**Kick-off: standard-size digital hobby servo**

Drivers of 1:8 cars and pilots of large model aircraft want a stronger servo that drops into the bay they already have. We make small geared drives and will build 30,000 a year on our own lines. Our finest gear hob is module 0.3, and we can grind no bore under 3 mm. Material and labour should stay under 16 euros apiece.

**Performance at 6 V**
- 1.06 N m at stall and 0.18 s per 60°.
- 0.35 N m held for long. A blocked linkage must neither strip a tooth nor burn out the motor.
- At least 60° each way, with no more than 1° of free play at the horn.

**Supply and signal**
- 4.8 to 6 V from the receiver, at most 2.5 A.
- The receiver has three 0.64 mm square pins at 2.54 mm, with the supply in the middle. It sends a pulse of 1 to 2 ms every 20 ms.

**Fit**
- Tray cut-out 41 x 20.5 mm. Servos stand side by side, so nothing may be wider than the cut-out.
- Tray screws 48 to 49 by 10 mm apart, each in a rubber grommet with a 4.5 mm neck.
- From the seating face, at most 29 mm down and 18 mm up.
- Under the tray, 5 mm is free beyond the cut-out where the lead leaves.
- Customers' horns have a 23-tooth, 5.95 mm serration and an M3 screw. Their links pull at 10 to 20 mm radius.
- At most 60 g.

**Use**
- Track dust must stay out. Immersion is not required.
- Customers replace worn gears themselves with a screwdriver.

## Design

## What the bay and the horn impose

60° in 0.18 s is 333°/s. At stall a 20 mm horn pulls 1.06 / 0.020 = 53 N and a 10 mm horn 106 N, so the short horn sizes the bearings. A body 20 mm wide with 1.2 mm walls leaves 17.6 mm inside. That limits both the motor and the largest wheel.

## Choices weighed

| Question | Taken | Alternative | Why it loses |
|---|---|---|---|
| Motor | brushed, iron core | brushless | needs a three-phase bridge and rotor sensing, too dear for 16 euros |
| Motor's position | upright | lying along the body | needs a bevel or crown mesh, which our hobs don't cut |
| Reduction | four meshes | three | 6.3:1 each; on ten-tooth pinions that is 63 teeth, 18.9 mm across even at module 0.3 |
| Gear shafts | two pins, gears stacked | a pin for each gear | the centres add up to 37.8 mm in a row, before any wheel's radius |
| Output bearings | two ball bearings | plain bushes | about 200 N on each, at friction 0.15 and radii of 2.5 and 3 mm, costs 0.17 N m |
| Lower bearing | on a post, inside the wheel | on the deck, below the wheel | the first wheel comes within 4.2 mm of the output axis; a 9 mm bearing needs 4.5 |
| Output gear | brass | hardened steel | slower to cut, with a spline to mill as well; cost decides |
| Case | glass-filled plastic | milled aluminium | sheds heat better, but costs machine time on every piece |

## From 6.6 mN m to 1.06 N m

The meshes are 9:46, 10:51, 10:35 and 12:33, together 251:1. The motor gives 7 mN m bare and about 6.6 through lead and bridge. At 90% a mesh, 6.6 mN m x 251 x 0.65 = 1.08 N m. Its 15,500 rpm become 371°/s, which leaves a tenth for friction.

The first and third gears turn separately on a centre pin, 11.25 mm from the output. The second turns on an outer pin 9.15 mm further on. The motor stands 8.25 mm from the centre pin, almost under the outer one. A small tower on the deck therefore roofs the motor's pinion and carries the outer pin, and the second wheel is a bell that turns over it. The tower is cut away round the first wheel, so that wheel drops straight past.

The modules are 0.3, 0.3, 0.4 and 0.5. The output wheel is 17.1 mm over its teeth, with 0.18 mm free on each side.

## Which teeth may be brass

The last mesh carries 1.06 N m / 8.25 mm = 128 N over 4.3 mm of engaged width. Its flank pressure is √(33 N/mm x 75,000 MPa / (π x 0.93 mm)) ≈ 920 MPa. Brass yields locally at that, so repeated stalls bed the flanks in. The second wheel, also brass, sees about 900 MPa. I estimate about 200 MPa at the output wheel's roots: half-hard C360 yields at about 310 MPa, but its fatigue strength is only about 140. How many stalls both wheels last stays open and has to be worked out; if too few, they must be steel.

In the third mesh the radii are smaller, and a brass wheel would see about 1,130 MPa. That wheel is steel at 48 HRC, and its pinion is 54 HRC. The other pinions run on brass and stay at 30 HRC. The hardened pinion's 1.6 mm bore is too small for us to grind, so it is lapped.

In each double gear the pinion's teeth run on, turned down, through a toothed hole in the wheel. The shape carries the torque, so a light press is enough and the bore hardly closes.

## The post under the output

With the link's pull at the top of the spline, the lower bearing takes 106 x 6.7 / 7.8 = 91 N from the horn. The teeth add 141 x 6.65 / 7.8 = 120 N, so the worst case is 211 N. Bearings of this size are rated for only about 170 N at rest, so stalls with a 10 mm horn may dent the races. A lower bearing rated above 211 N has to be found before release. The upper one takes up to 197 + 21 = 218 N, about its rating. The post is turned to 4.985 mm outside and is about 3.4 inside where the bearing sits down. Bending there is 211 N x 1.5 mm / 9.5 mm³ ≈ 33 MPa, and the sharp step may double it. PBT-GF30 breaks at about 130 MPa when cool; its strength warm and after many stalls has to be checked. Below, the post widens to a 7.8 mm cone with four gussets, all outside the first wheel's circle.

## Sensing and stopping

A 5 kΩ potentiometer sits under the deck, and its shaft rises through the hollow post. An acetal coupler in the output gear grips the flatted shaft between two sprung jaws, so the sensor adds no play and the jaws can slide along it. A separate sensor gear would add backlash.

The controller drives 90° each way. At 95° a 2 mm hardened pin in the output gear meets blocks in the top cover, with 1.06 N m / 6 mm = 177 N. That stays inside the potentiometer's 220°.

## Board, lead and case

The board lies flat under the motor, whose tags are soldered into it. Three thin wires with a loop of slack reach the potentiometer. The lead leaves through a rubber grommet trapped in the lower seam.

The case has three sections. Gears go onto the middle one's deck from above, and motor, potentiometer and board go in from below. Lips locate both covers. On the long sides the upper ones stand higher over most of their length, so the cover is centred before the pins reach their seats.

## Pieces and how they are made

| Piece | Material | Process | What it asks of the shape |
|---|---|---|---|
| Three case sections | PBT-GF30 | injection moulded; the lower bearing's post then turned | draft of 0.55° or more on the walls, parting at the seams |
| Output gear | brass C360 | turned, milled, hobbed in two tooth thicknesses | a neck where the spline cutter runs out |
| First and second wheels | brass C360 | turned, broached, hobbed | through holes |
| Third wheel | 42CrMo4, 48 HRC | the same, then hardened | the same |
| Four pinions | 42CrMo4 | turned, reamed, hobbed; one hardened | teeth open at both ends |
| Two gear pins | 100Cr6 | cropped, hardened, ground | plain cylinders |
| Three pin seats | brass C360 | turned, knurled, reamed | short bushes |
| Coupler | acetal | injection moulded | jaws open along the pull |
| Grommet | NBR | rubber moulded | a straight slot for the lead |
| Board | FR4 | etched, parts on one side | corners cut away for the screws |
| Label | PET | die cut | flat |

Motor, potentiometer, ball bearings, stop pin, screws and the lead with its plug are bought.

## Assembly and gear changes

1. Press the deck seat and both pins into the middle case, then fit the motor from below and its two screws from above.
2. Fit the potentiometer, board and grommet from below.
3. Drop in the first gear and slide the lower bearing onto its post. Add the second gear, the output gear at mid travel, and the third gear, which lies over the output wheel. Grease the meshes.
4. Close both covers with four long screws from below, measure the play at the horn, and stick on the label.

To change gears, the customer takes out those four screws and lifts off the third, output and second gears. The lower bearing overlaps the first wheel by 0.3 mm, so it slides off its post by hand, and the first gear follows.

## Check against the brief

- **Stall torque:** to be tested. 1.08 N m leaves only 2%, and the efficiency is assumed.
- **Speed:** to be tested; 371°/s before friction against 333.
- **Holding 0.35 N m:** to be tested. About 0.67 A heats the motor with 0.67² x 2.9 Ω = 1.3 W.
- **Blocked linkage:** to be tested. The firmware, still to be written, must cut to a third of the duty after 3 s. The spinning rotor's jolt on the teeth is still to be worked out.
- **Travel:** the stops allow 95° each way; that the signal drives at least 60° is to be tested with the firmware.
- **Free play:** to be tested; estimated at 0.9°, or 1.4° with every mesh at its loosest, which misses the 1°. The line therefore measures every servo and gives those over 1° an output gear with teeth 0.07 mm thicker. At 8.25 mm radius that takes off 0.5°. The other meshes hold at most 0.4°, so the last one has at least 0.6° to give. The 0.1° left is 0.014 mm at the teeth, which runout may use up, so each exchanged gear must be tried over its whole travel. It is a second size to make and to keep as a spare, and the label, blank in the model, is to say which one is inside.
- **Supply:** met at stall, about 2 A of the 2.5. Reversed outright at speed, the motor would miss the limit: supply and back-EMF together, nearly 12 V over 3 Ω, draw about 4 A. The firmware is therefore to brake it first with its tags shorted, until the potentiometer shows less than a fifth of full speed, which costs a little time. That leaves (6 + 1.2) V / 3 Ω = 2.4 A. This peak is to be tested with the firmware, and so is running at 4.8 V; the logic runs from a 4 V regulator.
- **Plug and signal:** plug met (0.64 mm pins at 2.54 mm, supply in the middle); pulse control to be tested with the firmware.
- **Cut-out and width:** met at nominal size, to be measured on the first mouldings. The body is 40.4 x 20.4 mm at its widest, only 0.05 mm free on each long side. The grommet stands out 2.8 mm, so the servo goes in tilted, lead end first.
- **Room for the lead:** to be tested. The grommet reaches 2.5 mm beyond the cut-out, which leaves the lead a tight bend in the other 2.5 mm. If it kinks, the grommet must be shorter.
- **Tray screws:** met. The holes take a 4.5 mm neck and are 49 x 9.8 mm apart, and the rubber takes up the rest.
- **Depth and height:** met, 26 mm of 29 and 16.2 mm of 18.
- **Horn:** met, 23 teeth, 5.95 mm, M3.
- **Mass:** to be weighed; about 55 g of 60, with 21 g bought, 17 g of gears and pins, 14 g of case, 3 g of board and lead.
- **Dust:** to be tested. There are lips and a grommet but no seals. If dust gets in, the shaft needs one.
- **Gear change:** missed for the motor's pinion, which is pressed onto its shaft; met for the other four. The lower bearing's post is moulded thicker and then turned to ±0.01 mm, so that the bearing just slides off by hand and has at most 0.025 mm of play. Left as moulded, at ±0.035 mm, a sliding fit could have 0.07 mm of play, and the last mesh's contact ratio at stall would fall to about 1.0. A new motor pinion means a new motor, soldered to the board: may that stay a workshop job?
- **Cost:** not costed; material and labour must be added up against the 16 euros before release.

The weakest places are the lower bearing and the last mesh at stall. Post and centre pin both give, the lower bearing has a little play on its post, and I estimate that the mesh's contact ratio falls to about 1.03. That has to be worked out again with the new bearing; then the first samples need a stall test with a 10 mm horn.

The model that follows shows the output gear with the thinner teeth, and leaves out the parts on the board. The firmware, with its braking, isn't written yet, and that holds up the release.

design.py (build123d, millimetres) builds the pieces and their assembly, and ends with product, the parts list, where each made piece names the folder of its shop programs. Its other words: bodies: what moves as one, the first standing still; joins: how the copies of a body hold; joints: a tree, each at 0 in the pose drawn; flexible: thin and springy; stops: copies that meet at the end of a range; couples: gears, screws, belts and cables; cables: drawn only; order: each copy with the way it comes from, and how far; show: about six seconds of the product at work; yearly: how many are made in a year; spec: the ratings, loads, sizes and flows of such a product; drives: what moves each axis; tools: tool points with their payload; tolerances: datums, sizes and fits that matter, by piece. Part 1 of 2:

FILE: design.py
"""Standard-size digital servo with metal gears: 1.06 N m, 0.18 s per 60 degrees at 6 V."""

import math

from build123d import *


# Case. Its three sections keep the servo's own frame: z from the bottom face, +x toward the lead.
LENGTH, WIDTH, HEIGHT = 40, 20, 38
CORNER_R, EDGE_R, SHOULDER_R, BLEND_R = 1.3, 0.5, 0.9, 0.4
LOWER_SEAM, UPPER_SEAM, SEAM_BREAK = 3, 23.5, 0.1
WALL, ROOM_R, DRAFT, SHUT_OFF = 1.2, 0.3, 0.55, 4
SLOPE = math.tan(math.radians(DRAFT))
TOP_PARTING, BOTTOM_PARTING = UPPER_SEAM + SEAM_BREAK, LOWER_SEAM - SEAM_BREAK  # each cover's widest line
FLARE = (UPPER_SEAM - LOWER_SEAM) * SLOPE  # what the draft adds to each side at the lower seam

# Axes
OUTPUT_X = 9.7
CENTRE_X = OUTPUT_X - 11.25
OUTER_X = CENTRE_X - 9.15
MOTOR_X = CENTRE_X - 8.25  # nearer than the outer pin, so that the first wheel drops past that pin's tower
TRAVEL, STOP_ANGLE = 90, 95  # each way from centre: what the controller drives, and where the stops lie

# Top cover, outside
ROOF_Z, FIELD_Z = 35.7, 36
SHOULDER_X, SHOULDER_END_Z = -1.2, 31
BEVEL_X, BEVEL_END_Z = 16.2, 33.2
HUMP_X, HUMP_FOOT_X, HUMP_W, HUMP_FOOT_W, HUMP_R = -13.7, -17.2, 17.3, 17.9, 0.6
FIELD_X, FIELD_END_X, FIELD_FOOT_X, FIELD_W, TONGUE_R, GROOVE_W = -0.1, 17, 19.3, 17.5, 2.2, 1.1
BOSS_FOOT_D, BOSS_TOP_D, DISC_D, DISC_H, SHAFT_HOLE_D = 14, 11.8, 10.4, 0.2, 6.3
LABEL_X, LABEL_L, LABEL_W, LABEL_T, LABEL_R = -7.7, 10.2, 16.2, 0.1, 0.3

# Mounting tabs: the standard servo bay, a cut-out of 41 x 20.5 with screws on 48 to 49 x 10
TAB_SPAN, TAB_W, TAB_Z, TAB_T, TAB_R, TAB_ROOT_R = 54.4, 18, 26, 2.5, 1.4, 0.3
MOUNT_X, MOUNT_Y, MOUNT_D, MOUTH_W = 49, 9.8, 4.5, 2.5
RIB_SPAN, RIB_W, RIB_H, RIB_R = 49.6, 1.6, 1, 0.2

# Inside the case
CEILING_Z, DECK_T, FLOOR_T = 34.5, 1.5, 1.2
LIP_T, LIP_PLAY, REGISTER_PLAY, LEAD_IN = 0.9, 0.05, 0.01, 0.3  # play a side in the lower and in the upper seam
END_LIP_L, SIDE_LIP_L, LIP_H = 10, 29, 1
GUIDE_X, GUIDE_H = -8.5, 2.2  # from here on the side lips stand higher, and centre the top cover before the pins reach their seats
SCREW_X, SCREW_Y, COLUMN_R = 17.5, 7.5, 2.05
SCREW_D, SCREW_L, SCREW_THREAD_L, SCREW_SHANK_D, SCREW_PITCH = 2, 28, 8, 1.7, 0.6
SCREW_HEAD_D, SCREW_HEAD_H, SCREW_SEAT_Z = 3.2, 1.3, 1.5
CLEAR_D, PILOT_D, COUNTERBORE_D = 2.2, 1.7, 3.5
PILOT_END_ZS = (30.2, 32.4)  # at the motor's and at the lead's end
LEDGE_XS, LEDGE_W, LEDGE_T, REST_L = (0, 11.5), 1, 0.8, 5

# Gear train, 251:1: module, pressure angle, and the teeth and profile shift of pinion and wheel
MESH_1 = (0.3, 20, (9, 0.45), (46, -0.45))  # the finest hob is module 0.3, so not module 0.25
MESH_2 = (0.3, 20, (10, 0.45), (51, -0.45))
MESH_3 = (0.4, 20, (10, 0.45), (35, -0.05))  # the shifts add up to the centres of the second mesh
MESH_4 = (0.5, 25, (12, 0.4), (33, -0.4))
BACKLASH = 0.02  # off each tooth
BORE_D, PIN_PLAY, END_PLAY, BREAK = 1.6, 0.015, 0.2, 0.1
PIN_D, PIN_CHAMFER, PIN_END_PLAY = BORE_D - PIN_PLAY, 0.3, 0.15
SEAT_L, SEAT_PROUD, SEAT_CHAMFER, SEAT_BOSS_WALL = 1.5, 0.2, 0.15, 1
SEAT_GRIP = 0.03  # oversize of the seats, which have a straight knurl, drawn smooth
DECK_SEAT, COVER_SEAT = (3, 1.57), (3.5, 1.59)  # outside and bore: a press fit on the pin below, a push fit above
TOWER_HOLE_D = 1.57  # the outer pin is pressed into it
WHEEL_1_W, PINION_1_W = 1, 2
WHEEL_2_W, BELL_D, BELL_BORE_D, BELL_DEPTH = 1.3, 9.2, 7, 3.9
WHEEL_3_W, PINION_3_W = 2, 4.65
# A pinion's teeth run on, turned down to a stub, through a broached hole of its wheel. They carry the torque by their form, so a light press will do: it closes the bore by about 0.004.
STUB_1, STUB_2, STUB_3 = (2.8, 3.4, WHEEL_1_W), (3.7, 4.1, 2), (5.5, 6.1, WHEEL_3_W)  # the hole's pilot, the stub's diameter and its length
FLANK_GRIP, STUB_GRIP = 0.015, 0.015
WHEEL_GAP = 0.35  # between wheels that overlap; more than the end play
GEAR_1_Z = UPPER_SEAM + SEAT_PROUD
GEAR_2_Z = GEAR_1_Z + WHEEL_1_W + WHEEL_GAP
GEAR_3_Z = GEAR_1_Z + WHEEL_1_W + PINION_1_W
GEAR_TOP_Z = GEAR_3_Z + PINION_3_W + WHEEL_3_W
TOWER_TOP_Z = GEAR_2_Z + BELL_DEPTH
PINION_2_W = GEAR_TOP_Z - TOWER_TOP_Z - STUB_2[2]
COVER_SEAT_Z = GEAR_TOP_Z + END_PLAY
TOWER_D, TOWER_BOSS_D, TOWER_ROOM_Z, TOWER_ROOF_Z, TOWER_GAP = 6.4, 3.6, 25.6, 26.5, 0.2
PIN_TOP_Z = COVER_SEAT_Z + SEAT_L - PIN_END_PLAY
CENTRE_PIN_L, OUTER_PIN_L = PIN_TOP_Z - GEAR_1_Z + SEAT_L, PIN_TOP_Z - TOWER_ROOF_Z

# Output gear. The spline is the 23-tooth, 6 mm serration of standard servo horns, and takes an M3 horn screw.
SPLINE_TOP_Z, SPLINE_L, SPLINE_D, SPLINE_ROOT_D, SPLINE_TEETH = 42.2, 3.2, 5.95, 5.25, 23
SPLINE_CHAMFER, SPLINE_LAND, NECK_D, NECK_L, JOURNAL_CHAMFER = 0.3, 0.1, 5.1, 0.7, 0.2
HORN_SCREW_D, HORN_SINK_D = 3, 3.8
HORN_THREAD_L, HORN_DRILL_D, HORN_DRILL_L = 5, 2.5, 6.5
OUTPUT_Z, OUTPUT_W, COLLAR_D = 26.2, 4.8, 7
UPPER_BEARING, UPPER_BEARING_Z = (6, 10, 3), 34  # MR106: bore, outside, width
LOWER_BEARING = (5, 9, 3)  # MR95
# The upper bearing is pressed into the cover. The lower one slides onto its post, which is moulded as thick as its foot and then turned
UPPER_SEAT_D, POST_D = UPPER_BEARING[1] - 0.02, LOWER_BEARING[0] - 0.015
JOURNAL_D, RECESS_D = UPPER_BEARING[0] - 0.01, LOWER_BEARING[1] + 0.01  # and the gear slides into and over them
RING_T, RELIEF, POST_FOOT_D, POST_BORE_D = 0.5, 0.2, 5.6, 3.3
POST_BASE_D, GUSSET_SPAN, GUSSET_T, GUSSET_H, GUSSET_END_H, GUSSET_ANGLE = 7.8, 16, 0.9, 2.4, 0.6, 45  # the post's cone and gussets keep outside the first wheel's circle
SOCKET_L, SOCKET_W, SOCKET_DEPTH = 5.2, 3.4, 3.6
COUPLER_HEAD_H, COUPLER_GRIP, GATE_W, GATE_DEPTH = 1, 0.06, 1.2, 0.15
JAW_L, JAW_W, JAW_T, JAW_PAD_H, JAW_RELIEF, JAW_GRIP = 2.5, 2.4, 0.75, 0.6, 0.03, 0.04  # each jaw is sprung by its grip, and presses with about 3 N
STOP_R, STOP_D, STOP_L, STOP_LEAD, STOP_DEPTH, STOP_HOLE_D = 6, 2, 6, 0.35, 3.8, 1.98
BLOCK_L, BLOCK_Y, BLOCK_HOLLOW, BLOCK_WEB = 4.2, 5, 0.7, 1  # the stops in the cover
SOCKET_Z = OUTPUT_Z + LOWER_BEARING[2] + RELIEF
COUPLER_Z = SOCKET_Z + SOCKET_DEPTH - COUPLER_HEAD_H - JAW_L

# Motor
MOTOR_D, MOTOR_L, MOTOR_Z, MOTOR_CAP_L = 15.5, 16.5, 21.3, 2
MOTOR_BOSS_D, MOTOR_BOSS_H, MOTOR_SHAFT_D, MOTOR_SHAFT_L = 4, 1, 1.5, 3.9
MOTOR_SEAT_D, MOTOR_TAIL_D = MOTOR_BOSS_D + 0.02, 3
MOTOR_PINION_W, MOTOR_PINION_BORE = 2.4, 1.49
MOTOR_SCREW_Y, MOTOR_SCREW_D, MOTOR_SCREW_L, MOTOR_HEAD_D, MOTOR_HEAD_H = 6, 1.6, 3, 3.2, 1.3
TAG_Y, TAG_W, TAG_T, TAG_L = 5.3, 1.2, 0.3, 2
CRADLE_T, CRADLE_Z, CRADLE_ARC, CRADLE_GAP = 1, 13, 100, 6

# Potentiometer
POT_Z, POT_W, POT_H, POT_BUSH_D, POT_BUSH_H = 20.5, 11, 4.3, 4.5, 2
POT_SHAFT_D, POT_SHAFT_L, POT_BLADE_T, POT_BLADE_L = 3, 10.8, 1.5, 2.2
POT_LUG_X, POT_LUG_W, POT_LUG_T = -7.7, 4, 1
POT_PIN_X, POT_PIN_PITCH, POT_PIN_L, POT_SCREW_L, POT_HEAD_D = 6.2, 2.5, 3.5, 6, 3.8

# Board, with its parts facing the bottom cover
BOARD_Z, BOARD_T, BOARD_W, BOARD_FROM, BOARD_TO = 3.7, 0.8, 17.4, -18.6, 17.6
BOARD_CUT_X, BOARD_CUT_Y, BOARD_R, BOARD_PLAY = 15.2, 5.2, 1, 0.2
BOSS_HOLE_D, TAG_HOLE_D, WIRE_HOLE_D = MOTOR_TAIL_D + 0.4, 1.4, 0.8
LEAD_PAD_X, LEAD_PAD_PITCH = 14.8, 2.2
POT_PAD_X, POT_PAD_Y, POT_PAD_PITCH = 12.2, 6.6, 1.8
SLACK_X, SLACK_Z = 1.5, 9.5  # the loop in the potentiometer's wires

# Lead, grommet and plug
WIRE_D = 1.2
LEAD_Z = BOARD_Z - WIRE_D / 2
NECK_W, NECK_H, FLANGE_W, FLANGE_H, FLANGE_T, BOOT_L, SQUEEZE = 5.6, 2.8, 7, 3.7, 0.8, 2, 0.15
PLUG_L, PLUG_W, PLUG_T, PLUG_PITCH, PLUG_BEVEL = 14, 7.9, 2.6, 2.54, 0.35  # three ways at 2.54 for 0.64 square pins
PLUG_X, PLUG_Y, CONTACT_W, CONTACT_L = 60, -88, 1.6, 11
LEAD_WAY = [  # the middle wire's place, its bearing from +x, the ribbon's roll, and the wires' pitch
    ((LEAD_PAD_X - 1, 0, LEAD_Z), 0, 0, LEAD_PAD_PITCH),
    ((LENGTH / 2 - 2, 0, LEAD_Z), 0, 0, WIRE_D),
    ((LENGTH / 2 + 3, 0, LEAD_Z), 0, 0, WIRE_D),
    ((28, -1.2, 2.4), -17, 22, WIRE_D),
    ((35, -3.3, 2.5), -16, 22, WIRE_D),
    ((48, -6.7, 2.5), -13, -8, WIRE_D),
    ((86, -48, WIRE_D / 2), -90, 0, WIRE_D),
    ((PLUG_X + 2, PLUG_Y, PLUG_T / 2), 180, 0, PLUG_PITCH),
    ((PLUG_X - 4, PLUG_Y, PLUG_T / 2), 180, 0, PLUG_PITCH),
]

UP = (Align.CENTER, Align.CENTER, Align.MIN)
DOWN = (Align.CENTER, Align.CENTER, Align.MAX)
CORNERS = [(sx * SCREW_X, sy * SCREW_Y) for sx in (-1, 1) for sy in (-1, 1)]


def pinion(mesh):
    return *mesh[:2], *mesh[2]


def wheel(mesh):
    return *mesh[:2], *mesh[3]


def ratio(mesh):
    return mesh[3][0] / mesh[2][0]


def tip_d(gear):
    """The pinions are topped, so that their teeth keep a land."""
    module, _, teeth, shift = gear
    return module * (teeth + 2 + 2 * shift - (0.2 if shift > 0 else 0))


def polar(radius, angle):
    return radius * math.cos(angle), radius * math.sin(angle)


def half_tooth(gear, r):
    """The angle from the middle of an involute tooth to its flank, at radius r."""
    module, angle, teeth, shift = gear
    alpha = math.radians(angle)
    thickness = module * (math.pi / 2 + 2 * shift * math.tan(alpha)) - BACKLASH
    roll = math.acos(min(module * teeth / 2 * math.cos(alpha) / r, 1))
    return thickness / (module * teeth) + math.tan(alpha) - alpha - math.tan(roll) + roll


def all_round(tooth, teeth, z):
    """The outline that the lines of one tooth make when they are repeated round the axis, at height z."""
    with BuildSketch(Plane.XY.offset(z)) as outline:
        make_face([edge.rotate(Axis.Z, 360 * k / teeth) for k in range(teeth) for edge in tooth.edges()])
    return outline.sketch


def toothed(gear, z=0):
    """The outline of involute teeth, with one tooth on +x."""
    module, _, teeth, shift = gear
    r_tip, r_root = tip_d(gear) / 2, module * (teeth - 2.5 + 2 * shift) / 2
    pitch, r_flank, foot, land = 2 * math.pi / teeth, r_root + 0.4 * module, half_tooth(gear, r_root), half_tooth(gear, r_tip)
    toe = min(foot + 0.35 * module / r_root, foot + 0.8 * (pitch / 2 - foot))
    radii = [r_flank + (r_tip - r_flank) * k / 4 for k in range(5)]
    with BuildLine() as tooth:
        for side in (-1, 1):
            Bezier(polar(r_root, side * toe), polar(r_root, side * foot), polar(r_flank, side * half_tooth(gear, r_flank)))
            Spline([polar(r, side * half_tooth(gear, r)) for r in radii])
        RadiusArc(polar(r_tip, -land), polar(r_tip, land), -r_tip)
        RadiusArc(polar(r_root, toe), polar(r_root, pitch - toe), -r_root)
    return all_round(tooth, teeth, z)


def toothed_hole(gear, stub, z=0):
    """The hole of a wheel for the teeth of this pinion's stub: it centres on their tips, is snug on their flanks, and clears their roots."""
    teeth, r_pilot, r_tip = gear[2], stub[0] / 2, (stub[1] - STUB_GRIP) / 2
    flank = [(r, half_tooth(gear, r) - FLANK_GRIP / 2 / r) for r in (r_pilot, (r_pilot + r_tip) / 2, r_tip)]
    (_, foot), _, (_, land) = flank
    with BuildLine() as space:
        for side in (-1, 1):
            ThreePointArc([polar(r, side * half) for r, half in flank])
        RadiusArc(polar(r_tip, -land), polar(r_tip, land), -r_tip)
        RadiusArc(polar(r_pilot, foot), polar(r_pilot, 2 * math.pi / teeth - foot), -r_pilot)
    return all_round(space, teeth, z)


def serration():
    """The corners of the horn spline's section, with one groove on +x."""
    pitch, land = 2 * math.pi / SPLINE_TEETH, SPLINE_LAND / SPLINE_D
    tooth = [(SPLINE_ROOT_D / 2, 0), (SPLINE_D / 2, pitch / 2 - land), (SPLINE_D / 2, pitch / 2 + land)]
    return [polar(r, k * pitch + angle) for k in range(SPLINE_TEETH) for r, angle in tooth]


def half_section(points, x=0, y=0):
    """Half of the section of something round: (radius, z) about an upright axis at x, y."""
    with BuildSketch(Plane.XZ.shift_origin((x, 0, 0)).offset(-y)) as section:
        Polygon(*points, align=None)
    return section.sketch


def upright(x=0, y=0):
    return Axis((x, y, 0), (0, 0, 1))


def bore_section(d, length, z=0, mouth=BREAK):
    """A through bore with both mouths broken."""
    r, top = d / 2, z + length
    return half_section([(0, z), (r + mouth, z), (r, z + mouth), (r, top - mouth), (r + mouth, top), (0, top)])


def room(mouth_z, end_z, grow, column_r, angle=DRAFT):
    """The drafted room between the walls, less the four screw columns, which are column_r round at its mouth."""
    with BuildPart() as hollow:
        with BuildSketch(Plane.XY.offset(mouth_z)):
            Rectangle(LENGTH - 2 * WALL + 2 * grow, WIDTH - 2 * WALL + 2 * grow)
            with Locations([(x + math.copysign(column_r, x), y + math.copysign(column_r, y)) for x, y in CORNERS]):
                RectangleRounded(4 * column_r, 4 * column_r, column_r, mode=Mode.SUBTRACT)
        extrude(amount=end_z - mouth_z)
        draft([face for face in hollow.faces() if abs(face.normal_at().Z) < 0.5], Plane.XY.offset(mouth_z), math.copysign(angle, end_z - mouth_z))
        fillet(hollow.edges().filter_by_position(Axis.Z, end_z - 0.01, end_z + 0.01), ROOM_R)
    return hollow.part


def roof_profile(wall=0):
    """The top cover from the side, without its hump: falling shoulder, level roof, bevel at the lead end."""
    end, roof = LENGTH / 2, ROOF_Z - wall
    with BuildSketch(Plane.XZ.offset(-WIDTH)) as profile:
        Polygon((-end, 0), (end, 0), (end, BEVEL_END_Z - 1.4 * wall), (BEVEL_X - 0.4 * wall, roof), (SHOULDER_X, roof), (-end, SHOULDER_END_Z - wall), align=None)
    return profile.sketch


def hump(wall=0, top=FIELD_Z):
    """The level hump over the gears; with a wall, the room under it."""
    foot = SHOULDER_END_Z - wall
    with BuildPart() as body:
        with BuildSketch(Plane.XZ):
            Polygon((HUMP_FOOT_X + 0.6 * wall, foot), (SHOULDER_X, foot), (SHOULDER_X, top), (HUMP_X + 0.4 * wall, top), align=None)
        extrude(amount=WIDTH, both=True)
        with BuildSketch(Plane.YZ.offset(-LENGTH)):
            low, high = HUMP_FOOT_W / 2 - wall, HUMP_W / 2 - wall
            Polygon((-low, foot), (low, foot), (high, top), (-high, top), align=None)
        extrude(amount=LENGTH, mode=Mode.INTERSECT)
        fillet([e for e in body.edges() if e.center().Z > foot + 1 and e.center().X < SHOULDER_X - 1], HUMP_R)
    return body.part


def under_tabs(reach):
    """The strip of the end walls under the tabs, reach long each way, with the slope at which the mould shuts beside it."""
    foot = TAB_W / 2 + (TAB_Z - TOP_PARTING) * math.tan(math.radians(SHUT_OFF))
    with BuildPart() as strip:
        with BuildSketch(Plane.YZ):
            Polygon((-foot, TOP_PARTING), (foot, TOP_PARTING), (TAB_W / 2, TAB_Z), (-TAB_W / 2, TAB_Z), align=None)
        extrude(amount=reach, both=True)
    return strip.part


def make_top_cover():
    with BuildPart() as gear_room:
        extrude(roof_profile(WALL), 2 * WIDTH, dir=(0, -1, 0))
        add(hump(WALL, CEILING_Z))
        add(room(UPPER_SEAM, ROOF_Z, 0, COLUMN_R), mode=Mode.INTERSECT)
        walls = gear_room.faces().sort_by(Axis.X), gear_room.faces().sort_by(Axis.Y)
        fillet([e for row in walls for face in (row[0], row[-1]) for e in face.edges() if e.bounding_box().min.Z > UPPER_SEAM + 1], ROOM_R)

    with BuildPart() as field:
        with BuildSketch(Plane.XZ) as profile:
            Polygon((FIELD_X, BEVEL_END_Z), (FIELD_FOOT_X, BEVEL_END_Z), (FIELD_END_X, FIELD_Z), (FIELD_X, FIELD_Z), align=None)
            fillet(profile.vertices().group_by(Axis.Y)[-1].sort_by(Axis.X)[-1], EDGE_R)
        extrude(amount=FIELD_W / 2, both=True)
        with Locations((CENTRE_X, 0, FIELD_Z)):
            Cylinder(TONGUE_R + GROOVE_W, FIELD_Z - BEVEL_END_Z, align=DOWN, mode=Mode.SUBTRACT)

    with BuildPart() as pads:  # under the tabs the end walls lean outward, so that they leave the core
        with BuildSketch(Plane.XZ):
            low, high = LENGTH / 2, LENGTH / 2 + SLOPE * (TAB_Z - TOP_PARTING)
            Polygon((-low, TOP_PARTING), (low, TOP_PARTING), (high, TAB_Z), (-high, TAB_Z), align=None)
        extrude(amount=WIDTH, both=True)
        add(under_tabs(LENGTH), mode=Mode.INTERSECT)

    with BuildPart() as cover:
        with BuildSketch(Plane.XY.offset(TOP_PARTING)) as widest:
            RectangleRounded(LENGTH, WIDTH, CORNER_R)
        extrude(amount=HEIGHT - TOP_PARTING, taper=DRAFT)
        extrude(roof_profile(), 2 * WIDTH, dir=(0, -1, 0), mode=Mode.INTERSECT)
        fillet([e for e in cover.edges() if e.bounding_box().min.Z > SHOULDER_END_Z - 1 and (abs(e.center().Y) > 1 or abs(e.center().X) > SCREW_X + 1)], SHOULDER_R)
        extrude(widest.sketch, SEAM_BREAK, dir=(0, 0, -1), taper=45)
        add(pads.part)
        add(hump())
        fillet([e for e in cover.edges(Select.NEW) if e.center().X < SHOULDER_X - 1], BLEND_R)

        # The hump's tongue over the centre pin, and the raised field round the boss
        with Locations((CENTRE_X, 0, FIELD_Z)):
            Cylinder(TONGUE_R, FIELD_Z - ROOF_Z, align=DOWN)
        add(field.part)
        with BuildSketch(Plane.XY.offset(FIELD_Z)):
            with Locations((LABEL_X, 0)):
                RectangleRounded(LABEL_L + 0.2, LABEL_W + 0.2, LABEL_R + 0.1)
        extrude(amount=-LABEL_T, mode=Mode.SUBTRACT)

        # Shaft boss
        with BuildSketch(Plane.XZ.shift_origin((OUTPUT_X, 0, 0))) as boss:
            rim_z = HEIGHT - DISC_H
            Polygon((0, FIELD_Z), (BOSS_FOOT_D / 2, FIELD_Z), (BOSS_TOP_D / 2, rim_z), (DISC_D / 2, rim_z), (DISC_D / 2, HEIGHT), (0, HEIGHT), align=None)
            fillet(boss.vertices().sort_by(Axis.X)[-2], 0.8)
        revolve(axis=upright(OUTPUT_X))

        # Mounting tabs, with open holes for rubber grommets, and their ribs
        with BuildSketch(Plane.XY.offset(TAB_Z)):
            RectangleRounded(TAB_SPAN, TAB_W, TAB_R)
            with GridLocations(MOUNT_X, MOUNT_Y, 2, 2):
                Circle(MOUNT_D / 2, mode=Mode.SUBTRACT)
            with GridLocations(TAB_SPAN, MOUNT_Y, 2, 2):
                Rectangle(TAB_SPAN - MOUNT_X, MOUTH_W, mode=Mode.SUBTRACT)
        extrude(amount=TAB_T)
        with BuildSketch(Plane.XY.offset(TAB_Z + TAB_T)):
            SlotOverall(RIB_SPAN, RIB_W)
        extrude(amount=RIB_H)
        fillet(cover.edges().filter_by_position(Axis.Z, TAB_Z + TAB_T + RIB_H - 0.01, TAB_Z + TAB_T + RIB_H + 0.01).filter_by(lambda e: abs(e.center().X) > LENGTH / 2 + 1), RIB_R)
        for root_z in (TAB_Z + TAB_T, TAB_Z + TAB_T + RIB_H):
            fillet([e for e in cover.edges().filter_by(Axis.Y) if abs(e.center().Z - root_z) < 0.01 and abs(e.center().X) < LENGTH / 2], TAB_ROOT_R)

        add(gear_room.part, mode=Mode.SUBTRACT)

        # Seat of the upper bearing, relieved over its inner ring
        seat_r, seat_top = UPPER_SEAT_D / 2, UPPER_BEARING_Z + UPPER_BEARING[2]
        mouth_z = UPPER_BEARING_Z - LEAD_IN
        with Locations((OUTPUT_X, 0, mouth_z)):
            Cylinder(seat_r + WALL, FIELD_Z - mouth_z - 0.5, align=UP)
        revolve(half_section([(0, mouth_z), (seat_r + LEAD_IN, mouth_z), (seat_r, UPPER_BEARING_Z), (seat_r, seat_top), (seat_r - RING_T, seat_top),
                              (seat_r - RING_T, seat_top + RELIEF), (SHAFT_HOLE_D / 2, seat_top + RELIEF), (SHAFT_HOLE_D / 2, HEIGHT), (0, HEIGHT)], OUTPUT_X),
                upright(OUTPUT_X), mode=Mode.SUBTRACT)

        # Bosses for the pin seats
        with Locations([(x, 0, COVER_SEAT_Z + SEAT_PROUD) for x in (CENTRE_X, OUTER_X)]):
            Cylinder(COVER_SEAT[0] / 2 + SEAT_BOSS_WALL, SEAT_L - SEAT_PROUD, align=UP)
            Cylinder(COVER_SEAT[0] / 2, SEAT_L - SEAT_PROUD, align=UP, mode=Mode.SUBTRACT)

        # Stops: cored blocks between roof and side wall, each with a hollow that beds the stop pin
        block_z, (pin_x, pin_y) = OUTPUT_Z + OUTPUT_W + WHEEL_GAP, polar(STOP_R, math.radians(STOP_ANGLE))
        block_x, wall_y = OUTPUT_X + pin_x - STOP_D / 2 + BLOCK_HOLLOW - BLOCK_L / 2, WIDTH / 2 - WALL / 2
        with BuildSketch(Plane.XY.offset(block_z)):
            with GridLocations(0, BLOCK_Y + wall_y, 1, 2):
                with Locations((block_x, 0)):
                    Rectangle(BLOCK_L, wall_y - BLOCK_Y)
            with Locations((block_x, -wall_y), (block_x, wall_y)):
                RectangleRounded(BLOCK_L - 2 * BLOCK_WEB, 2 * (wall_y - pin_y) - STOP_D, ROOM_R, mode=Mode.SUBTRACT)
            with Locations((OUTPUT_X + pin_x, -pin_y), (OUTPUT_X + pin_x, pin_y)):
                Circle(STOP_D / 2, mode=Mode.SUBTRACT)
            with Locations((OUTPUT_X, 0)):
                Circle(seat_r + LEAD_IN + 0.1, mode=Mode.SUBTRACT)
        extrude(amount=CEILING_Z - block_z + 0.2)

        # Pilot holes of the case screws
        for x, y in CORNERS:
            end_z = PILOT_END_ZS[x > 0]
            taper = SLOPE * (end_z - UPPER_SEAM) / 2
            revolve(half_section([(0, UPPER_SEAM), (CLEAR_D / 2, UPPER_SEAM), (PILOT_D / 2 + taper, UPPER_SEAM + SCREW_PITCH), (PILOT_D / 2 - taper, end_z), (0, end_z)], x, y),
                    upright(x, y), mode=Mode.SUBTRACT)
    return cover.part


def lips(z, places):
    """Locating lips: (x, y, length along x, length along y) of each."""
    with BuildSketch(Plane.XY.offset(z)) as outline:
        for x, y, along, across in places:
            with Locations((x, y)):
                Rectangle(along, across)
    return outline.sketch


def make_middle_case():
    under_deck = UPPER_SEAM - DECK_T
    with BuildPart() as case:
        with BuildSketch(Plane.XY.offset(LOWER_SEAM)):
            RectangleRounded(LENGTH + 2 * FLARE, WIDTH + 2 * FLARE, CORNER_R + FLARE)
        extrude(amount=UPPER_SEAM - LOWER_SEAM, taper=DRAFT)
        chamfer(case.edges().group_by(Axis.Z)[-1], SEAM_BREAK)

        # The room under the gear deck, with four ribs whose ends are the board's ledges
        add(room(LOWER_SEAM, under_deck, FLARE, COLUMN_R), mode=Mode.SUBTRACT)
        with BuildSketch(Plane.XY.offset(under_deck)):
            with Locations([(x, side * (WIDTH / 2 - WALL - 0.2)) for x in LEDGE_XS for side in (-1, 1)]):
                Rectangle(LEDGE_W + 2 * FLARE, 2 * LEDGE_T)
        extrude(amount=under_deck - BOARD_Z - BOARD_T, dir=(0, 0, -1), taper=DRAFT)

        # Lips all round register the top cover, and lean as its walls do
        lip_x, lip_y = (size / 2 - WALL - REGISTER_PLAY - LIP_T / 2 for size in (LENGTH, WIDTH))
        extrude(lips(UPPER_SEAM, [(side * lip_x, 0, LIP_T, END_LIP_L) for side in (-1, 1)]), LIP_H, taper=DRAFT)
        chamfer([e for e in case.edges().group_by(Axis.Z)[-1] if abs(e.center().X) > lip_x + 0.1], LEAD_IN)
        with BuildPart():
            extrude(lips(UPPER_SEAM, [(0, side * lip_y, SIDE_LIP_L, LIP_T) for side in (-1, 1)]), GUIDE_H, taper=DRAFT)
            with Locations((GUIDE_X, 0, UPPER_SEAM + LIP_H)):
                Box(LENGTH, WIDTH, GUIDE_H, align=(Align.MAX, Align.CENTER, Align.MIN), mode=Mode.SUBTRACT)
        chamfer([e for e in case.edges().filter_by(Axis.X) if e.center().Z > UPPER_SEAM + LIP_H - 0.01 and abs(e.center().Y) > lip_y + 0.1], LEAD_IN)

        # Motor seat, cradle, and the boss under the centre pin
        with BuildSketch(Plane.XY.offset(MOTOR_Z)):
            with Locations((MOTOR_X, 0)):
                SlotCenterToCenter(2 * MOTOR_SCREW_Y, MOTOR_HEAD_D + WALL, rotation=90)
                Circle(TOWER_D / 2 + 1.5)
            with Locations((CENTRE_X, 0)):
                Circle(DECK_SEAT[0] / 2 + SEAT_BOSS_WALL)
        extrude(amount=under_deck - MOTOR_Z)
        with BuildSketch(Plane.XY.offset(under_deck)):
            with Locations((MOTOR_X, 0)):
                Circle(MOTOR_D / 2 + 0.1 + CRADLE_T + 0.2)
                Circle(MOTOR_D / 2 + 0.1, mode=Mode.SUBTRACT)
            spread = math.radians(CRADLE_ARC / 2)
            Polygon((MOTOR_X, 0), (MOTOR_X + WIDTH, -WIDTH * math.tan(spread)), (MOTOR_X + WIDTH, WIDTH * math.tan(spread)), align=None, mode=Mode.INTERSECT)
            Rectangle(LENGTH, CRADLE_GAP, mode=Mode.SUBTRACT)
        extrude(amount=under_deck - CRADLE_Z, dir=(0, 0, -1), taper=DRAFT)

        # The tower roofs the motor pinion and carries the outer pin. It keeps outside the first wheel's circle, and the pinion looks out there
        with BuildSketch(Plane.XY.offset(UPPER_SEAM)):
            with Locations((OUTER_X, 0)):
                Circle(TOWER_D / 2)
            with Locations((CENTRE_X, 0)):
                Circle(tip_d(wheel(MESH_1)) / 2 + TOWER_GAP, mode=Mode.SUBTRACT)
        extrude(amount=TOWER_ROOF_Z - UPPER_SEAM, taper=DRAFT)
        with Locations((OUTER_X, 0, TOWER_ROOF_Z)):
            Cylinder(TOWER_BOSS_D / 2, TOWER_TOP_Z - TOWER_ROOF_Z, align=UP)
            Cylinder(TOWER_HOLE_D / 2, TOWER_TOP_Z - TOWER_ROOF_Z, align=UP, mode=Mode.SUBTRACT)
        add(pinion_room(), mode=Mode.SUBTRACT)
        with Locations((CENTRE_X, 0, GEAR_1_Z - SEAT_L)):
            Cylinder(DECK_SEAT[0] / 2, SEAT_L, align=UP, mode=Mode.SUBTRACT)
        with Locations([(MOTOR_X, side * MOTOR_SCREW_Y, UPPER_SEAM) for side in (-1, 1)]):
            CounterBoreHole(MOTOR_SCREW_D / 2 + 0.1, MOTOR_HEAD_D / 2 + 0.1, MOTOR_HEAD_H, UPPER_SEAM - MOTOR_Z)

        # Hollow post for the lower bearing, on a cone with four gussets and braced to both side walls, with the potentiometer's socket under it
        with Locations((OUTPUT_X, 0, POT_Z + 0.3)):
            Box(LEDGE_T, WIDTH - WALL, under_deck - POT_Z, align=UP)
        post_r, post_top, bush_r = POST_D / 2, OUTPUT_Z + LOWER_BEARING[2], POT_BUSH_D / 2 + 0.05
        revolve(half_section([(0, POT_Z + 0.1), (bush_r + WALL, POT_Z + 0.1), (bush_r + WALL, UPPER_SEAM), (POST_BASE_D / 2, UPPER_SEAM), (POST_FOOT_D / 2, OUTPUT_Z),
                              (post_r, OUTPUT_Z), (post_r, post_top - LEAD_IN), (post_r - 0.15, post_top), (0, post_top)], OUTPUT_X), upright(OUTPUT_X))
        with BuildPart():
            for side in (-1, 1):
                with BuildSketch(Plane.XY.offset(UPPER_SEAM)):
                    with Locations((OUTPUT_X, 0)):
                        SlotOverall(GUSSET_SPAN, GUSSET_T, rotation=side * GUSSET_ANGLE)
                extrude(amount=GUSSET_H, taper=DRAFT)
            ridge_z, end_r = UPPER_SEAM + GUSSET_H, GUSSET_SPAN / 2 + ROOM_R
            revolve(half_section([(POST_FOOT_D / 2, ridge_z), (end_r, UPPER_SEAM + GUSSET_END_H), (end_r, ridge_z)], OUTPUT_X), upright(OUTPUT_X), mode=Mode.SUBTRACT)
        deck = case.faces().filter_by(Plane.XY).filter_by_position(Axis.Z, UPPER_SEAM - 0.01, UPPER_SEAM + 0.01).sort_by(SortBy.AREA)[-1]
        fillet(deck.inner_wires().sort_by_distance((OUTPUT_X, 0, UPPER_SEAM))[0].edges(), ROOM_R)
        revolve(half_section([(0, POT_Z), (bush_r + LEAD_IN, POT_Z), (bush_r, POT_Z + 0.4), (bush_r, POT_Z + POT_BUSH_H + 0.1), (POST_BORE_D / 2 + 0.07, POT_Z + POT_BUSH_H + 0.1),
                              (POST_BORE_D / 2, post_top), (0, post_top)], OUTPUT_X), upright(OUTPUT_X), mode=Mode.SUBTRACT)

        # Cheeks that keep the potentiometer from turning, and the boss for its screw
        with BuildSketch(Plane.XY.offset(under_deck)):
            with Locations([(OUTPUT_X - 1, side * (POT_W / 2 + 0.15 + CRADLE_T / 2)) for side in (-1, 1)]):
                Rectangle(4, CRADLE_T)
        extrude(amount=3, dir=(0, 0, -1))
        lug_z = POT_Z - POT_H + POT_LUG_T
        with Locations((OUTPUT_X + POT_LUG_X, 0, lug_z)):
            Cone(POT_LUG_W / 2 - 0.1, POT_LUG_W / 2, under_deck - lug_z, align=UP)
            Cylinder(PILOT_D / 2, POT_SCREW_L - POT_LUG_T + 0.5, align=UP, mode=Mode.SUBTRACT)

        # Screw holes, cored from both ends, and the upper half of the grommet's notch
        waist = (LOWER_SEAM + UPPER_SEAM) / 2
        for x, y in CORNERS:
            revolve(half_section([(0, LOWER_SEAM), (CLEAR_D / 2 + FLARE / 2, LOWER_SEAM), (CLEAR_D / 2, waist), (CLEAR_D / 2 + FLARE / 2, UPPER_SEAM), (0, UPPER_SEAM)], x, y),
                    upright(x, y), mode=Mode.SUBTRACT)
        add(grommet_notch(), mode=Mode.SUBTRACT)
    return case.part


def pinion_room():
    """The seat of the motor's boss in the deck, and the room for its pinion in the tower."""
    r, taper = MOTOR_SEAT_D / 2, (TOWER_ROOM_Z - UPPER_SEAM) * math.tan(math.radians(SHUT_OFF))
    with BuildPart() as hollow:
        revolve(half_section([(0, MOTOR_Z), (r + LEAD_IN, MOTOR_Z), (r, MOTOR_Z + LEAD_IN), (r, UPPER_SEAM), (r - taper, TOWER_ROOM_Z), (0, TOWER_ROOM_Z)], MOTOR_X), upright(MOTOR_X))
    return hollow.part


def grommet_notch():
    with BuildPart() as notch:
        with BuildSketch(Plane.YZ.offset(LENGTH / 2 - WALL - 0.2)):
            with Locations((0, LEAD_Z)):
                RectangleRounded(NECK_W - 2 * SQUEEZE, NECK_H - 2 * SQUEEZE, 0.6)
        extrude(amount=2 * WALL)
    return notch.part


def make_bottom_cover():
    with BuildPart() as cover:
        with BuildSketch(Plane.XY.offset(LOWER_SEAM)):
            RectangleRounded(LENGTH + 2 * FLARE, WIDTH + 2 * FLARE, CORNER_R + FLARE)
        extrude(amount=LOWER_SEAM, dir=(0, 0, -1), taper=4 * DRAFT)
        fillet(cover.edges().group_by(Axis.Z)[0], EDGE_R)
        chamfer(cover.edges().group_by(Axis.Z)[-1], SEAM_BREAK)
        add(room(LOWER_SEAM, FLOOR_T, FLARE, COUNTERBORE_D / 2 + 0.85, 4 * DRAFT), mode=Mode.SUBTRACT)

        # Lips: they locate the cover in the middle case, and the side ones keep the board on its ledges
        lip_x, lip_y = (size / 2 + FLARE - WALL - LIP_PLAY - LIP_T / 2 for size in (LENGTH, WIDTH))
        places = [(-lip_x, 0, LIP_T, REST_L)] + [(x, side * lip_y, REST_L, LIP_T) for x in LEDGE_XS for side in (-1, 1)]
        extrude(lips(FLOOR_T, places), BOARD_Z - BOARD_PLAY - FLOOR_T)
        feet = [(x - LIP_T / 2, y, along, across) if y == 0 else (x, y + math.copysign(LIP_T / 2, y), along, across) for x, y, along, across in places]
        extrude(lips(FLOOR_T, feet), LOWER_SEAM - FLOOR_T)
        chamfer([e for e in cover.edges().group_by(Axis.Z)[-1] if abs(e.center().X) > lip_x + 0.1 or abs(e.center().Y) > lip_y + 0.1], LEAD_IN)

        with Locations([Plane((x, y, 0), z_dir=(0, 0, -1)).location for x, y in CORNERS]):
            CounterBoreHole(CLEAR_D / 2, COUNTERBORE_D / 2, SCREW_SEAT_Z, LOWER_SEAM)
        add(grommet_notch(), mode=Mode.SUBTRACT)
    return cover.part


def make_label():
    with BuildPart() as label:
        with BuildSketch():
            RectangleRounded(LABEL_L, LABEL_W, LABEL_R)
        extrude(amount=LABEL_T)
    return label.part


def make_output_gear():
    """Last wheel, journal and spline in one piece; z = 0 is the wheel's underside."""
    top, journal_z, journal_r = SPLINE_TOP_Z - OUTPUT_Z, UPPER_BEARING_Z - END_PLAY - OUTPUT_Z, JOURNAL_D / 2
    recess_r, recess_h = RECESS_D / 2, LOWER_BEARING[2]
    spline_r, neck_top = SPLINE_D / 2, top - SPLINE_L
    with BuildPart() as gear:
        # The spline, and under it the neck into which its cutters run out
        with BuildSketch(Plane.XY.offset(neck_top)):
            Polygon(*serration(), align=None)
        extrude(amount=SPLINE_L)
        revolve(half_section([(spline_r - SPLINE_CHAMFER, top), (spline_r + SPLINE_CHAMFER, top - 2 * SPLINE_CHAMFER), (spline_r + SPLINE_CHAMFER, top)]), mode=Mode.SUBTRACT)
        revolve(half_section([(0, OUTPUT_W), (COLLAR_D / 2, OUTPUT_W), (COLLAR_D / 2, journal_z), (journal_r, journal_z), (journal_r, neck_top - NECK_L - JOURNAL_CHAMFER),
                              (journal_r - JOURNAL_CHAMFER, neck_top - NECK_L), (NECK_D / 2, neck_top - NECK_L), (NECK_D / 2, neck_top), (0, neck_top)]))
        extrude(toothed(wheel(MESH_4)), OUTPUT_W)
        screw_r, drill_r, sink = HORN_SCREW_D / 2, HORN_DRILL_D / 2, (HORN_SINK_D - HORN_SCREW_D) / 2
        revolve(half_section([(0, top), (0, top - HORN_DRILL_L - 0.6 * drill_r), (drill_r, top - HORN_DRILL_L), (drill_r, top - HORN_THREAD_L), (screw_r, top - HORN_THREAD_L),
                              (screw_r, top - sink), (screw_r + sink, top)]), mode=Mode.SUBTRACT)

        # Recess for the lower bearing, the coupler's socket and the stop pin's hole
        revolve(half_section([(0, 0), (recess_r + LEAD_IN, 0), (recess_r, LEAD_IN), (recess_r, recess_h), (recess_r - RING_T, recess_h), (recess_r - RING_T, recess_h + RELIEF),
                              (0, recess_h + RELIEF)]), mode=Mode.SUBTRACT)
        with BuildSketch(Plane.XY.offset(SOCKET_Z - OUTPUT_Z)):
            SlotOverall(SOCKET_L, SOCKET_W)
        extrude(amount=SOCKET_DEPTH, mode=Mode.SUBTRACT)
        with Locations((STOP_R, 0, OUTPUT_W)):
            Hole(STOP_HOLE_D / 2, OUTPUT_W)
    return gear.part


def make_wheel_1():
    with BuildPart() as gear:
        extrude(toothed(wheel(MESH_1)), WHEEL_1_W)
        extrude(toothed_hole(pinion(MESH_2), STUB_1), WHEEL_1_W, mode=Mode.SUBTRACT)
    return gear.part


def make_wheel_2():
    """A bell: it covers the tower and lifts its pinion to the top level"""
    with BuildPart() as gear:
        extrude(toothed(wheel(MESH_2)), WHEEL_2_W)
        Cylinder(BELL_D / 2, BELL_DEPTH + STUB_2[2], align=UP)
        chamfer(gear.edges().group_by(Axis.Z)[-1], LEAD_IN)
        Cylinder(BELL_BORE_D / 2, BELL_DEPTH, align=UP, mode=Mode.SUBTRACT)
        extrude(toothed_hole(pinion(MESH_3), STUB_2, BELL_DEPTH), STUB_2[2], mode=Mode.SUBTRACT)
    return gear.part


def make_wheel_3():
    with BuildPart() as gear:
        extrude(toothed(wheel(MESH_3)), WHEEL_3_W)
        extrude(toothed_hole(pinion(MESH_4), STUB_3), WHEEL_3_W, mode=Mode.SUBTRACT)
    return gear.part


def stub_pinion(mesh, width, stub):
    """A pinion whose teeth are turned down over the stub, which leaves a shoulder for the wheel; z = 0 is the stub's end."""
    stub_r, stub_l, outside = stub[1] / 2, stub[2], tip_d(pinion(mesh))
    with BuildPart() as gear:
        extrude(toothed(pinion(mesh)), stub_l + width)
        revolve(half_section([(stub_r - LEAD_IN, 0), (outside, 0), (outside, stub_l), (stub_r, stub_l), (stub_r, LEAD_IN)]), mode=Mode.SUBTRACT)
        revolve(bore_section(BORE_D, stub_l + width), mode=Mode.SUBTRACT)
    return gear.part


def make_pinion_1():
    return stub_pinion(MESH_2, PINION_1_W, STUB_1)


def make_pinion_2():
    return stub_pinion(MESH_3, PINION_2_W, STUB_2)


def make_pinion_3():
    return stub_pinion(MESH_4, PINION_3_W, STUB_3)


def make_motor_pinion():
    with BuildPart() as gear:
        extrude(toothed(pinion(MESH_1)), MOTOR_PINION_W)
        Cylinder(MOTOR_PINION_BORE / 2, MOTOR_PINION_W, align=UP, mode=Mode.SUBTRACT)
    return gear.part


def pin(length):
    with BuildPart() as body:
        Cylinder(PIN_D / 2, length, align=UP)
        chamfer(body.edges().filter_by(GeomType.CIRCLE), PIN_CHAMFER)
    return body.part


def make_centre_pin():
    return pin(CENTRE_PIN_L)


def make_outer_pin():
    return pin(OUTER_PIN_L)


def seat(outside, bore):
    with BuildPart() as bush:
        Cylinder((outside + SEAT_GRIP) / 2, SEAT_L, align=UP)
        chamfer(bush.edges().filter_by(GeomType.CIRCLE), SEAT_CHAMFER)
        revolve(bore_section(bore, SEAT_L), mode=Mode.SUBTRACT)
    return bush.part


def make_deck_seat():
    return seat(*DECK_SEAT)


def make_pin_seat():
    return seat(*COVER_SEAT)


def jaw_gap():
    """The opening between the coupler's jaws, seen along x: lead-in, pads, and a relief up to the head."""
    pad = POT_BLADE_T / 2 - JAW_GRIP
    free = POT_BLADE_T / 2 + JAW_RELIEF
    side = [(pad + LEAD_IN, 0), (pad, LEAD_IN), (pad, JAW_PAD_H), (free, JAW_PAD_H + LEAD_IN), (free, JAW_L)]
    with BuildSketch(Plane.YZ) as gap:
        Polygon(*side, *[(-y, z) for y, z in reversed(side)], align=None)
        fillet(gap.vertices().group_by(Axis.Y)[-1], ROOM_R)
    return gap.sketch


def make_coupler():
    """Its head is pressed into the output gear. Two sprung jaws take the potentiometer's blade without play, and slide along it"""
    with BuildPart() as coupler:
        with BuildSketch(Plane.XY.offset(JAW_L)):
            SlotOverall(SOCKET_L + COUPLER_GRIP, SOCKET_W + COUPLER_GRIP)
        extrude(amount=COUPLER_HEAD_H)
        chamfer(coupler.edges().group_by(Axis.Z)[-1], LEAD_IN)
        Box(JAW_W, POT_BLADE_T + 2 * (JAW_RELIEF + JAW_T), JAW_L, align=UP)
        extrude(jaw_gap(), JAW_W, both=True, mode=Mode.SUBTRACT)
        with Locations((0, 0, JAW_L + COUPLER_HEAD_H)):  # a groove for the gate's stub
            Box(2 * SOCKET_L, GATE_W, GATE_DEPTH, align=DOWN, mode=Mode.SUBTRACT)
    return coupler.part


def make_grommet():
    """Lies along x; its groove takes the case wall, whose inner face is x = 0"""
    with BuildPart() as grommet:
        with BuildSketch(Plane.YZ):
            RectangleRounded(NECK_W, NECK_H, 0.7)
        extrude(amount=WALL)
        with BuildSketch(Plane.YZ.offset(-FLANGE_T), Plane.YZ.offset(WALL)):
            RectangleRounded(FLANGE_W, FLANGE_H, 0.7)
        extrude(amount=FLANGE_T)
        with BuildSketch(Plane.YZ.offset(WALL + FLANGE_T)):
            RectangleRounded(NECK_W + 0.4, NECK_H + 0.4, 1.2)
        extrude(amount=BOOT_L, taper=3.5)
        with BuildSketch(Plane.YZ.offset(-FLANGE_T)):
            SlotOverall(3 * WIRE_D, WIRE_D)
        extrude(amount=2 * FLANGE_T + WALL + BOOT_L, mode=Mode.SUBTRACT)
    return grommet.part


def board_outline():
    """Seen from the side of the parts; the corners are cut away for the screw columns."""
    with BuildSketch() as outline:
        Rectangle(2 * BOARD_CUT_X, BOARD_W)
        with Locations(((BOARD_FROM + BOARD_TO) / 2, 0)):
            Rectangle(BOARD_TO - BOARD_FROM, 2 * BOARD_CUT_Y)
        fillet(outline.vertices(), BOARD_R)
    return outline.sketch


def make_board():
    with BuildPart() as board:
        extrude(board_outline(), BOARD_T)
        with Locations((MOTOR_X, 0)):
            Hole(BOSS_HOLE_D / 2)
        with Locations((MOTOR_X, -TAG_Y), (MOTOR_X, TAG_Y)):
            Hole(TAG_HOLE_D / 2)
        with Locations([(POT_PAD_X + k * POT_PAD_PITCH, -POT_PAD_Y) for k in (-1, 0, 1)]):
            Hole(WIRE_HOLE_D / 2)
    return board.part


# Bought parts


def make_motor():
    """z = 0 is the can's front"""
    with BuildPart() as motor:
        Cylinder(MOTOR_D / 2, MOTOR_L - MOTOR_CAP_L, align=DOWN)
        fillet(motor.edges().group_by(Axis.Z)[-1], 0.6)
        Cylinder(MOTOR_D / 2 - 0.5, MOTOR_L, align=DOWN)
        Cylinder(MOTOR_BOSS_D / 2, MOTOR_BOSS_H, align=UP)
        with Locations((0, 0, -MOTOR_L)):
            Cylinder(MOTOR_TAIL_D / 2, MOTOR_BOSS_H, align=DOWN)
            with Locations((0, -TAG_Y), (0, TAG_Y)):
                Box(TAG_W, TAG_T, TAG_L, align=DOWN)
        with Locations((0, 0, -MOTOR_L)):
            Cylinder(MOTOR_SHAFT_D / 2 + 0.02, MOTOR_L + MOTOR_BOSS_H, align=UP, mode=Mode.SUBTRACT)
        with Locations((0, -MOTOR_SCREW_Y), (0, MOTOR_SCREW_Y)):
            Hole(MOTOR_SCREW_D / 2, MOTOR_SCREW_L)
    return motor.part


def make_stop_pin():
    """ISO 8734 dowel; z = 0 is the end that goes in first"""
    with BuildPart() as dowel:
        with Locations((0, 0, STOP_LEAD)):
            Cylinder(STOP_D / 2, STOP_L - STOP_LEAD, align=UP)
        fillet(dowel.edges().sort_by(Axis.Z)[-1], 0.08 * STOP_D)
        Cone(STOP_D / 2 - STOP_LEAD * math.tan(math.radians(15)), STOP_D / 2, STOP_LEAD, align=UP)
    return dowel.part


def make_motor_shaft():
    with BuildPart() as shaft:
        with Locations((0, 0, -MOTOR_L)):
            Cylinder(MOTOR_SHAFT_D / 2, MOTOR_L + MOTOR_SHAFT_L, align=UP)
        chamfer(shaft.edges().group_by(Axis.Z)[-1], 0.2)
    return shaft.part


def make_potentiometer():
    """z = 0 is the body's front"""
    with BuildPart() as pot:
        with BuildSketch():
            RectangleRounded(POT_W, POT_W, 1)
        extrude(amount=-POT_H)
        Cylinder(POT_BUSH_D / 2, POT_BUSH_H, align=UP)
        with BuildSketch(Plane.XY.offset(-POT_H)):
            with Locations((POT_LUG_X / 2, 0)):
                SlotCenterToCenter(-POT_LUG_X, POT_LUG_W)
            with Locations((POT_LUG_X, 0)):
                Circle(CLEAR_D / 2, mode=Mode.SUBTRACT)
        extrude(amount=POT_LUG_T)
        with Locations([(POT_PIN_X, k * POT_PIN_PITCH, -POT_H / 2) for k in (-1, 0, 1)]):
            Box(1, 0.9, 0.3, align=(Align.MAX, Align.CENTER, Align.MAX))
            Box(0.3, 0.9, POT_PIN_L, align=DOWN)
        with Locations((0, 0, 1 - POT_H)):
            Cylinder(POT_SHAFT_D / 2 + 0.02, POT_H + POT_BUSH_H, align=UP, mode=Mode.SUBTRACT)
    return pot.part


def make_potentiometer_shaft():
    shoulder = POT_SHAFT_L - POT_BLADE_L
    with BuildPart() as shaft:
        with Locations((0, 0, 1 - POT_H)):
            Cylinder(POT_SHAFT_D / 2, shoulder + POT_H - 1, align=UP)
        with BuildSketch(Plane.XY.offset(shoulder)):
            Circle(POT_SHAFT_D / 2)
            Rectangle(2 * POT_SHAFT_D, POT_BLADE_T, mode=Mode.INTERSECT)
        extrude(amount=POT_BLADE_L)
        chamfer(shaft.edges().group_by(Axis.Z)[-1], 0.2)
    return shaft.part

def inner_ring(bore, outside, width):
    with BuildPart() as ring:
        Cylinder(bore / 2 + RING_T, width, align=UP)
        revolve(bore_section(bore, width), mode=Mode.SUBTRACT)
    return ring.part


def outer_ring(bore, outside, width):
    """With the balls and both shields."""
    r_in, r_lip, r_out = bore / 2 + RING_T + 0.02, outside / 2 - RING_T, outside / 2
    with BuildPart() as ring:
        revolve(half_section([(r_in, RELIEF), (r_lip, RELIEF), (r_lip, 0), (r_out - BREAK, 0), (r_out, BREAK), (r_out, width - BREAK), (r_out - BREAK, width), (r_lip, width),
                              (r_lip, width - RELIEF), (r_in, width - RELIEF)]))
    return ring.part


def make_upper_inner_ring():
    return inner_ring(*UPPER_BEARING)


def make_upper_outer_ring():
    return outer_ring(*UPPER_BEARING)


def make_lower_inner_ring():
    return inner_ring(*LOWER_BEARING)


def make_lower_outer_ring():
    return outer_ring(*LOWER_BEARING)


def pan_screw(d, length, head_d, head_h, shank_d=None, thread_l=None):
    """Cross-recessed; z = 0 is under the head, and the shank points to -z."""
    with BuildPart() as screw:
        Cylinder(head_d / 2, head_h, align=UP)
        fillet(screw.edges().group_by(Axis.Z)[-1], head_h / 2)
        Cylinder((shank_d or d) / 2, length, align=DOWN)
        with Locations((0, 0, -length)):
            Cylinder(d / 2, thread_l or length, align=UP)
        chamfer(screw.edges().group_by(Axis.Z)[0], d / 8)
        for plane in (Plane.XZ, Plane.YZ):
            with BuildSketch(plane):
                Polygon((-0.1 * d, 0.3 * head_h), (0.1 * d, 0.3 * head_h), (0.28 * head_d, head_h), (-0.28 * head_d, head_h), align=None)
            extrude(amount=0.11 * d, both=True, mode=Mode.SUBTRACT)
    return screw.part


def make_case_screw():
    return pan_screw(SCREW_D, SCREW_L, SCREW_HEAD_D, SCREW_HEAD_H, SCREW_SHANK_D, SCREW_THREAD_L)


def make_motor_screw():
    return pan_screw(MOTOR_SCREW_D, MOTOR_SCREW_L, MOTOR_HEAD_D, MOTOR_HEAD_H)


def make_potentiometer_screw():
    return pan_screw(SCREW_D, POT_SCREW_L, POT_HEAD_D, 1.6)


def make_plug():
    """The wires enter at x = 0; two bevelled edges key it in the receiver"""
    with BuildPart() as plug:
        Box(PLUG_L, PLUG_W, PLUG_T, align=(Align.MAX, Align.CENTER, Align.MIN))
        chamfer(plug.edges().filter_by(Axis.X).group_by(Axis.Z)[0], PLUG_BEVEL)
        with Locations([(0, k * PLUG_PITCH, PLUG_T / 2) for k in (-1, 0, 1)]):
            Box(PLUG_L - 1, CONTACT_W, CONTACT_W, align=(Align.MAX, Align.CENTER, Align.CENTER), mode=Mode.SUBTRACT)
            Box(PLUG_L, 1, 1, align=(Align.MAX, Align.CENTER, Align.CENTER), mode=Mode.SUBTRACT)
            with Locations((-PLUG_L / 2, 0)):
                Box(3, CONTACT_W, PLUG_T, align=UP, mode=Mode.SUBTRACT)
    return plug.part


def make_plug_contact():
    """A box for the receiver's pin, and a barrel that is crimped on the wire"""
    with BuildPart() as contact:
        Box(CONTACT_L, CONTACT_W, CONTACT_W, align=(Align.MIN, Align.CENTER, Align.CENTER))
        Box(CONTACT_L / 2, 0.64, 0.64, align=(Align.MIN, Align.CENTER, Align.CENTER), mode=Mode.SUBTRACT)
        with BuildSketch(Plane.YZ.offset(CONTACT_L)):
            Circle(WIRE_D / 2)
        extrude(amount=-3, mode=Mode.SUBTRACT)
    return contact.part


OVER = (180, 0, 0)
IN_MESH = (0, 0, 90)  # the first gear turns a gap of wheel and pinion to the motor's side

if __name__ == "__main__":
    pin_seat, case_screw, motor_screw, contact = make_pin_seat(), make_case_screw(), make_motor_screw(), make_plug_contact()
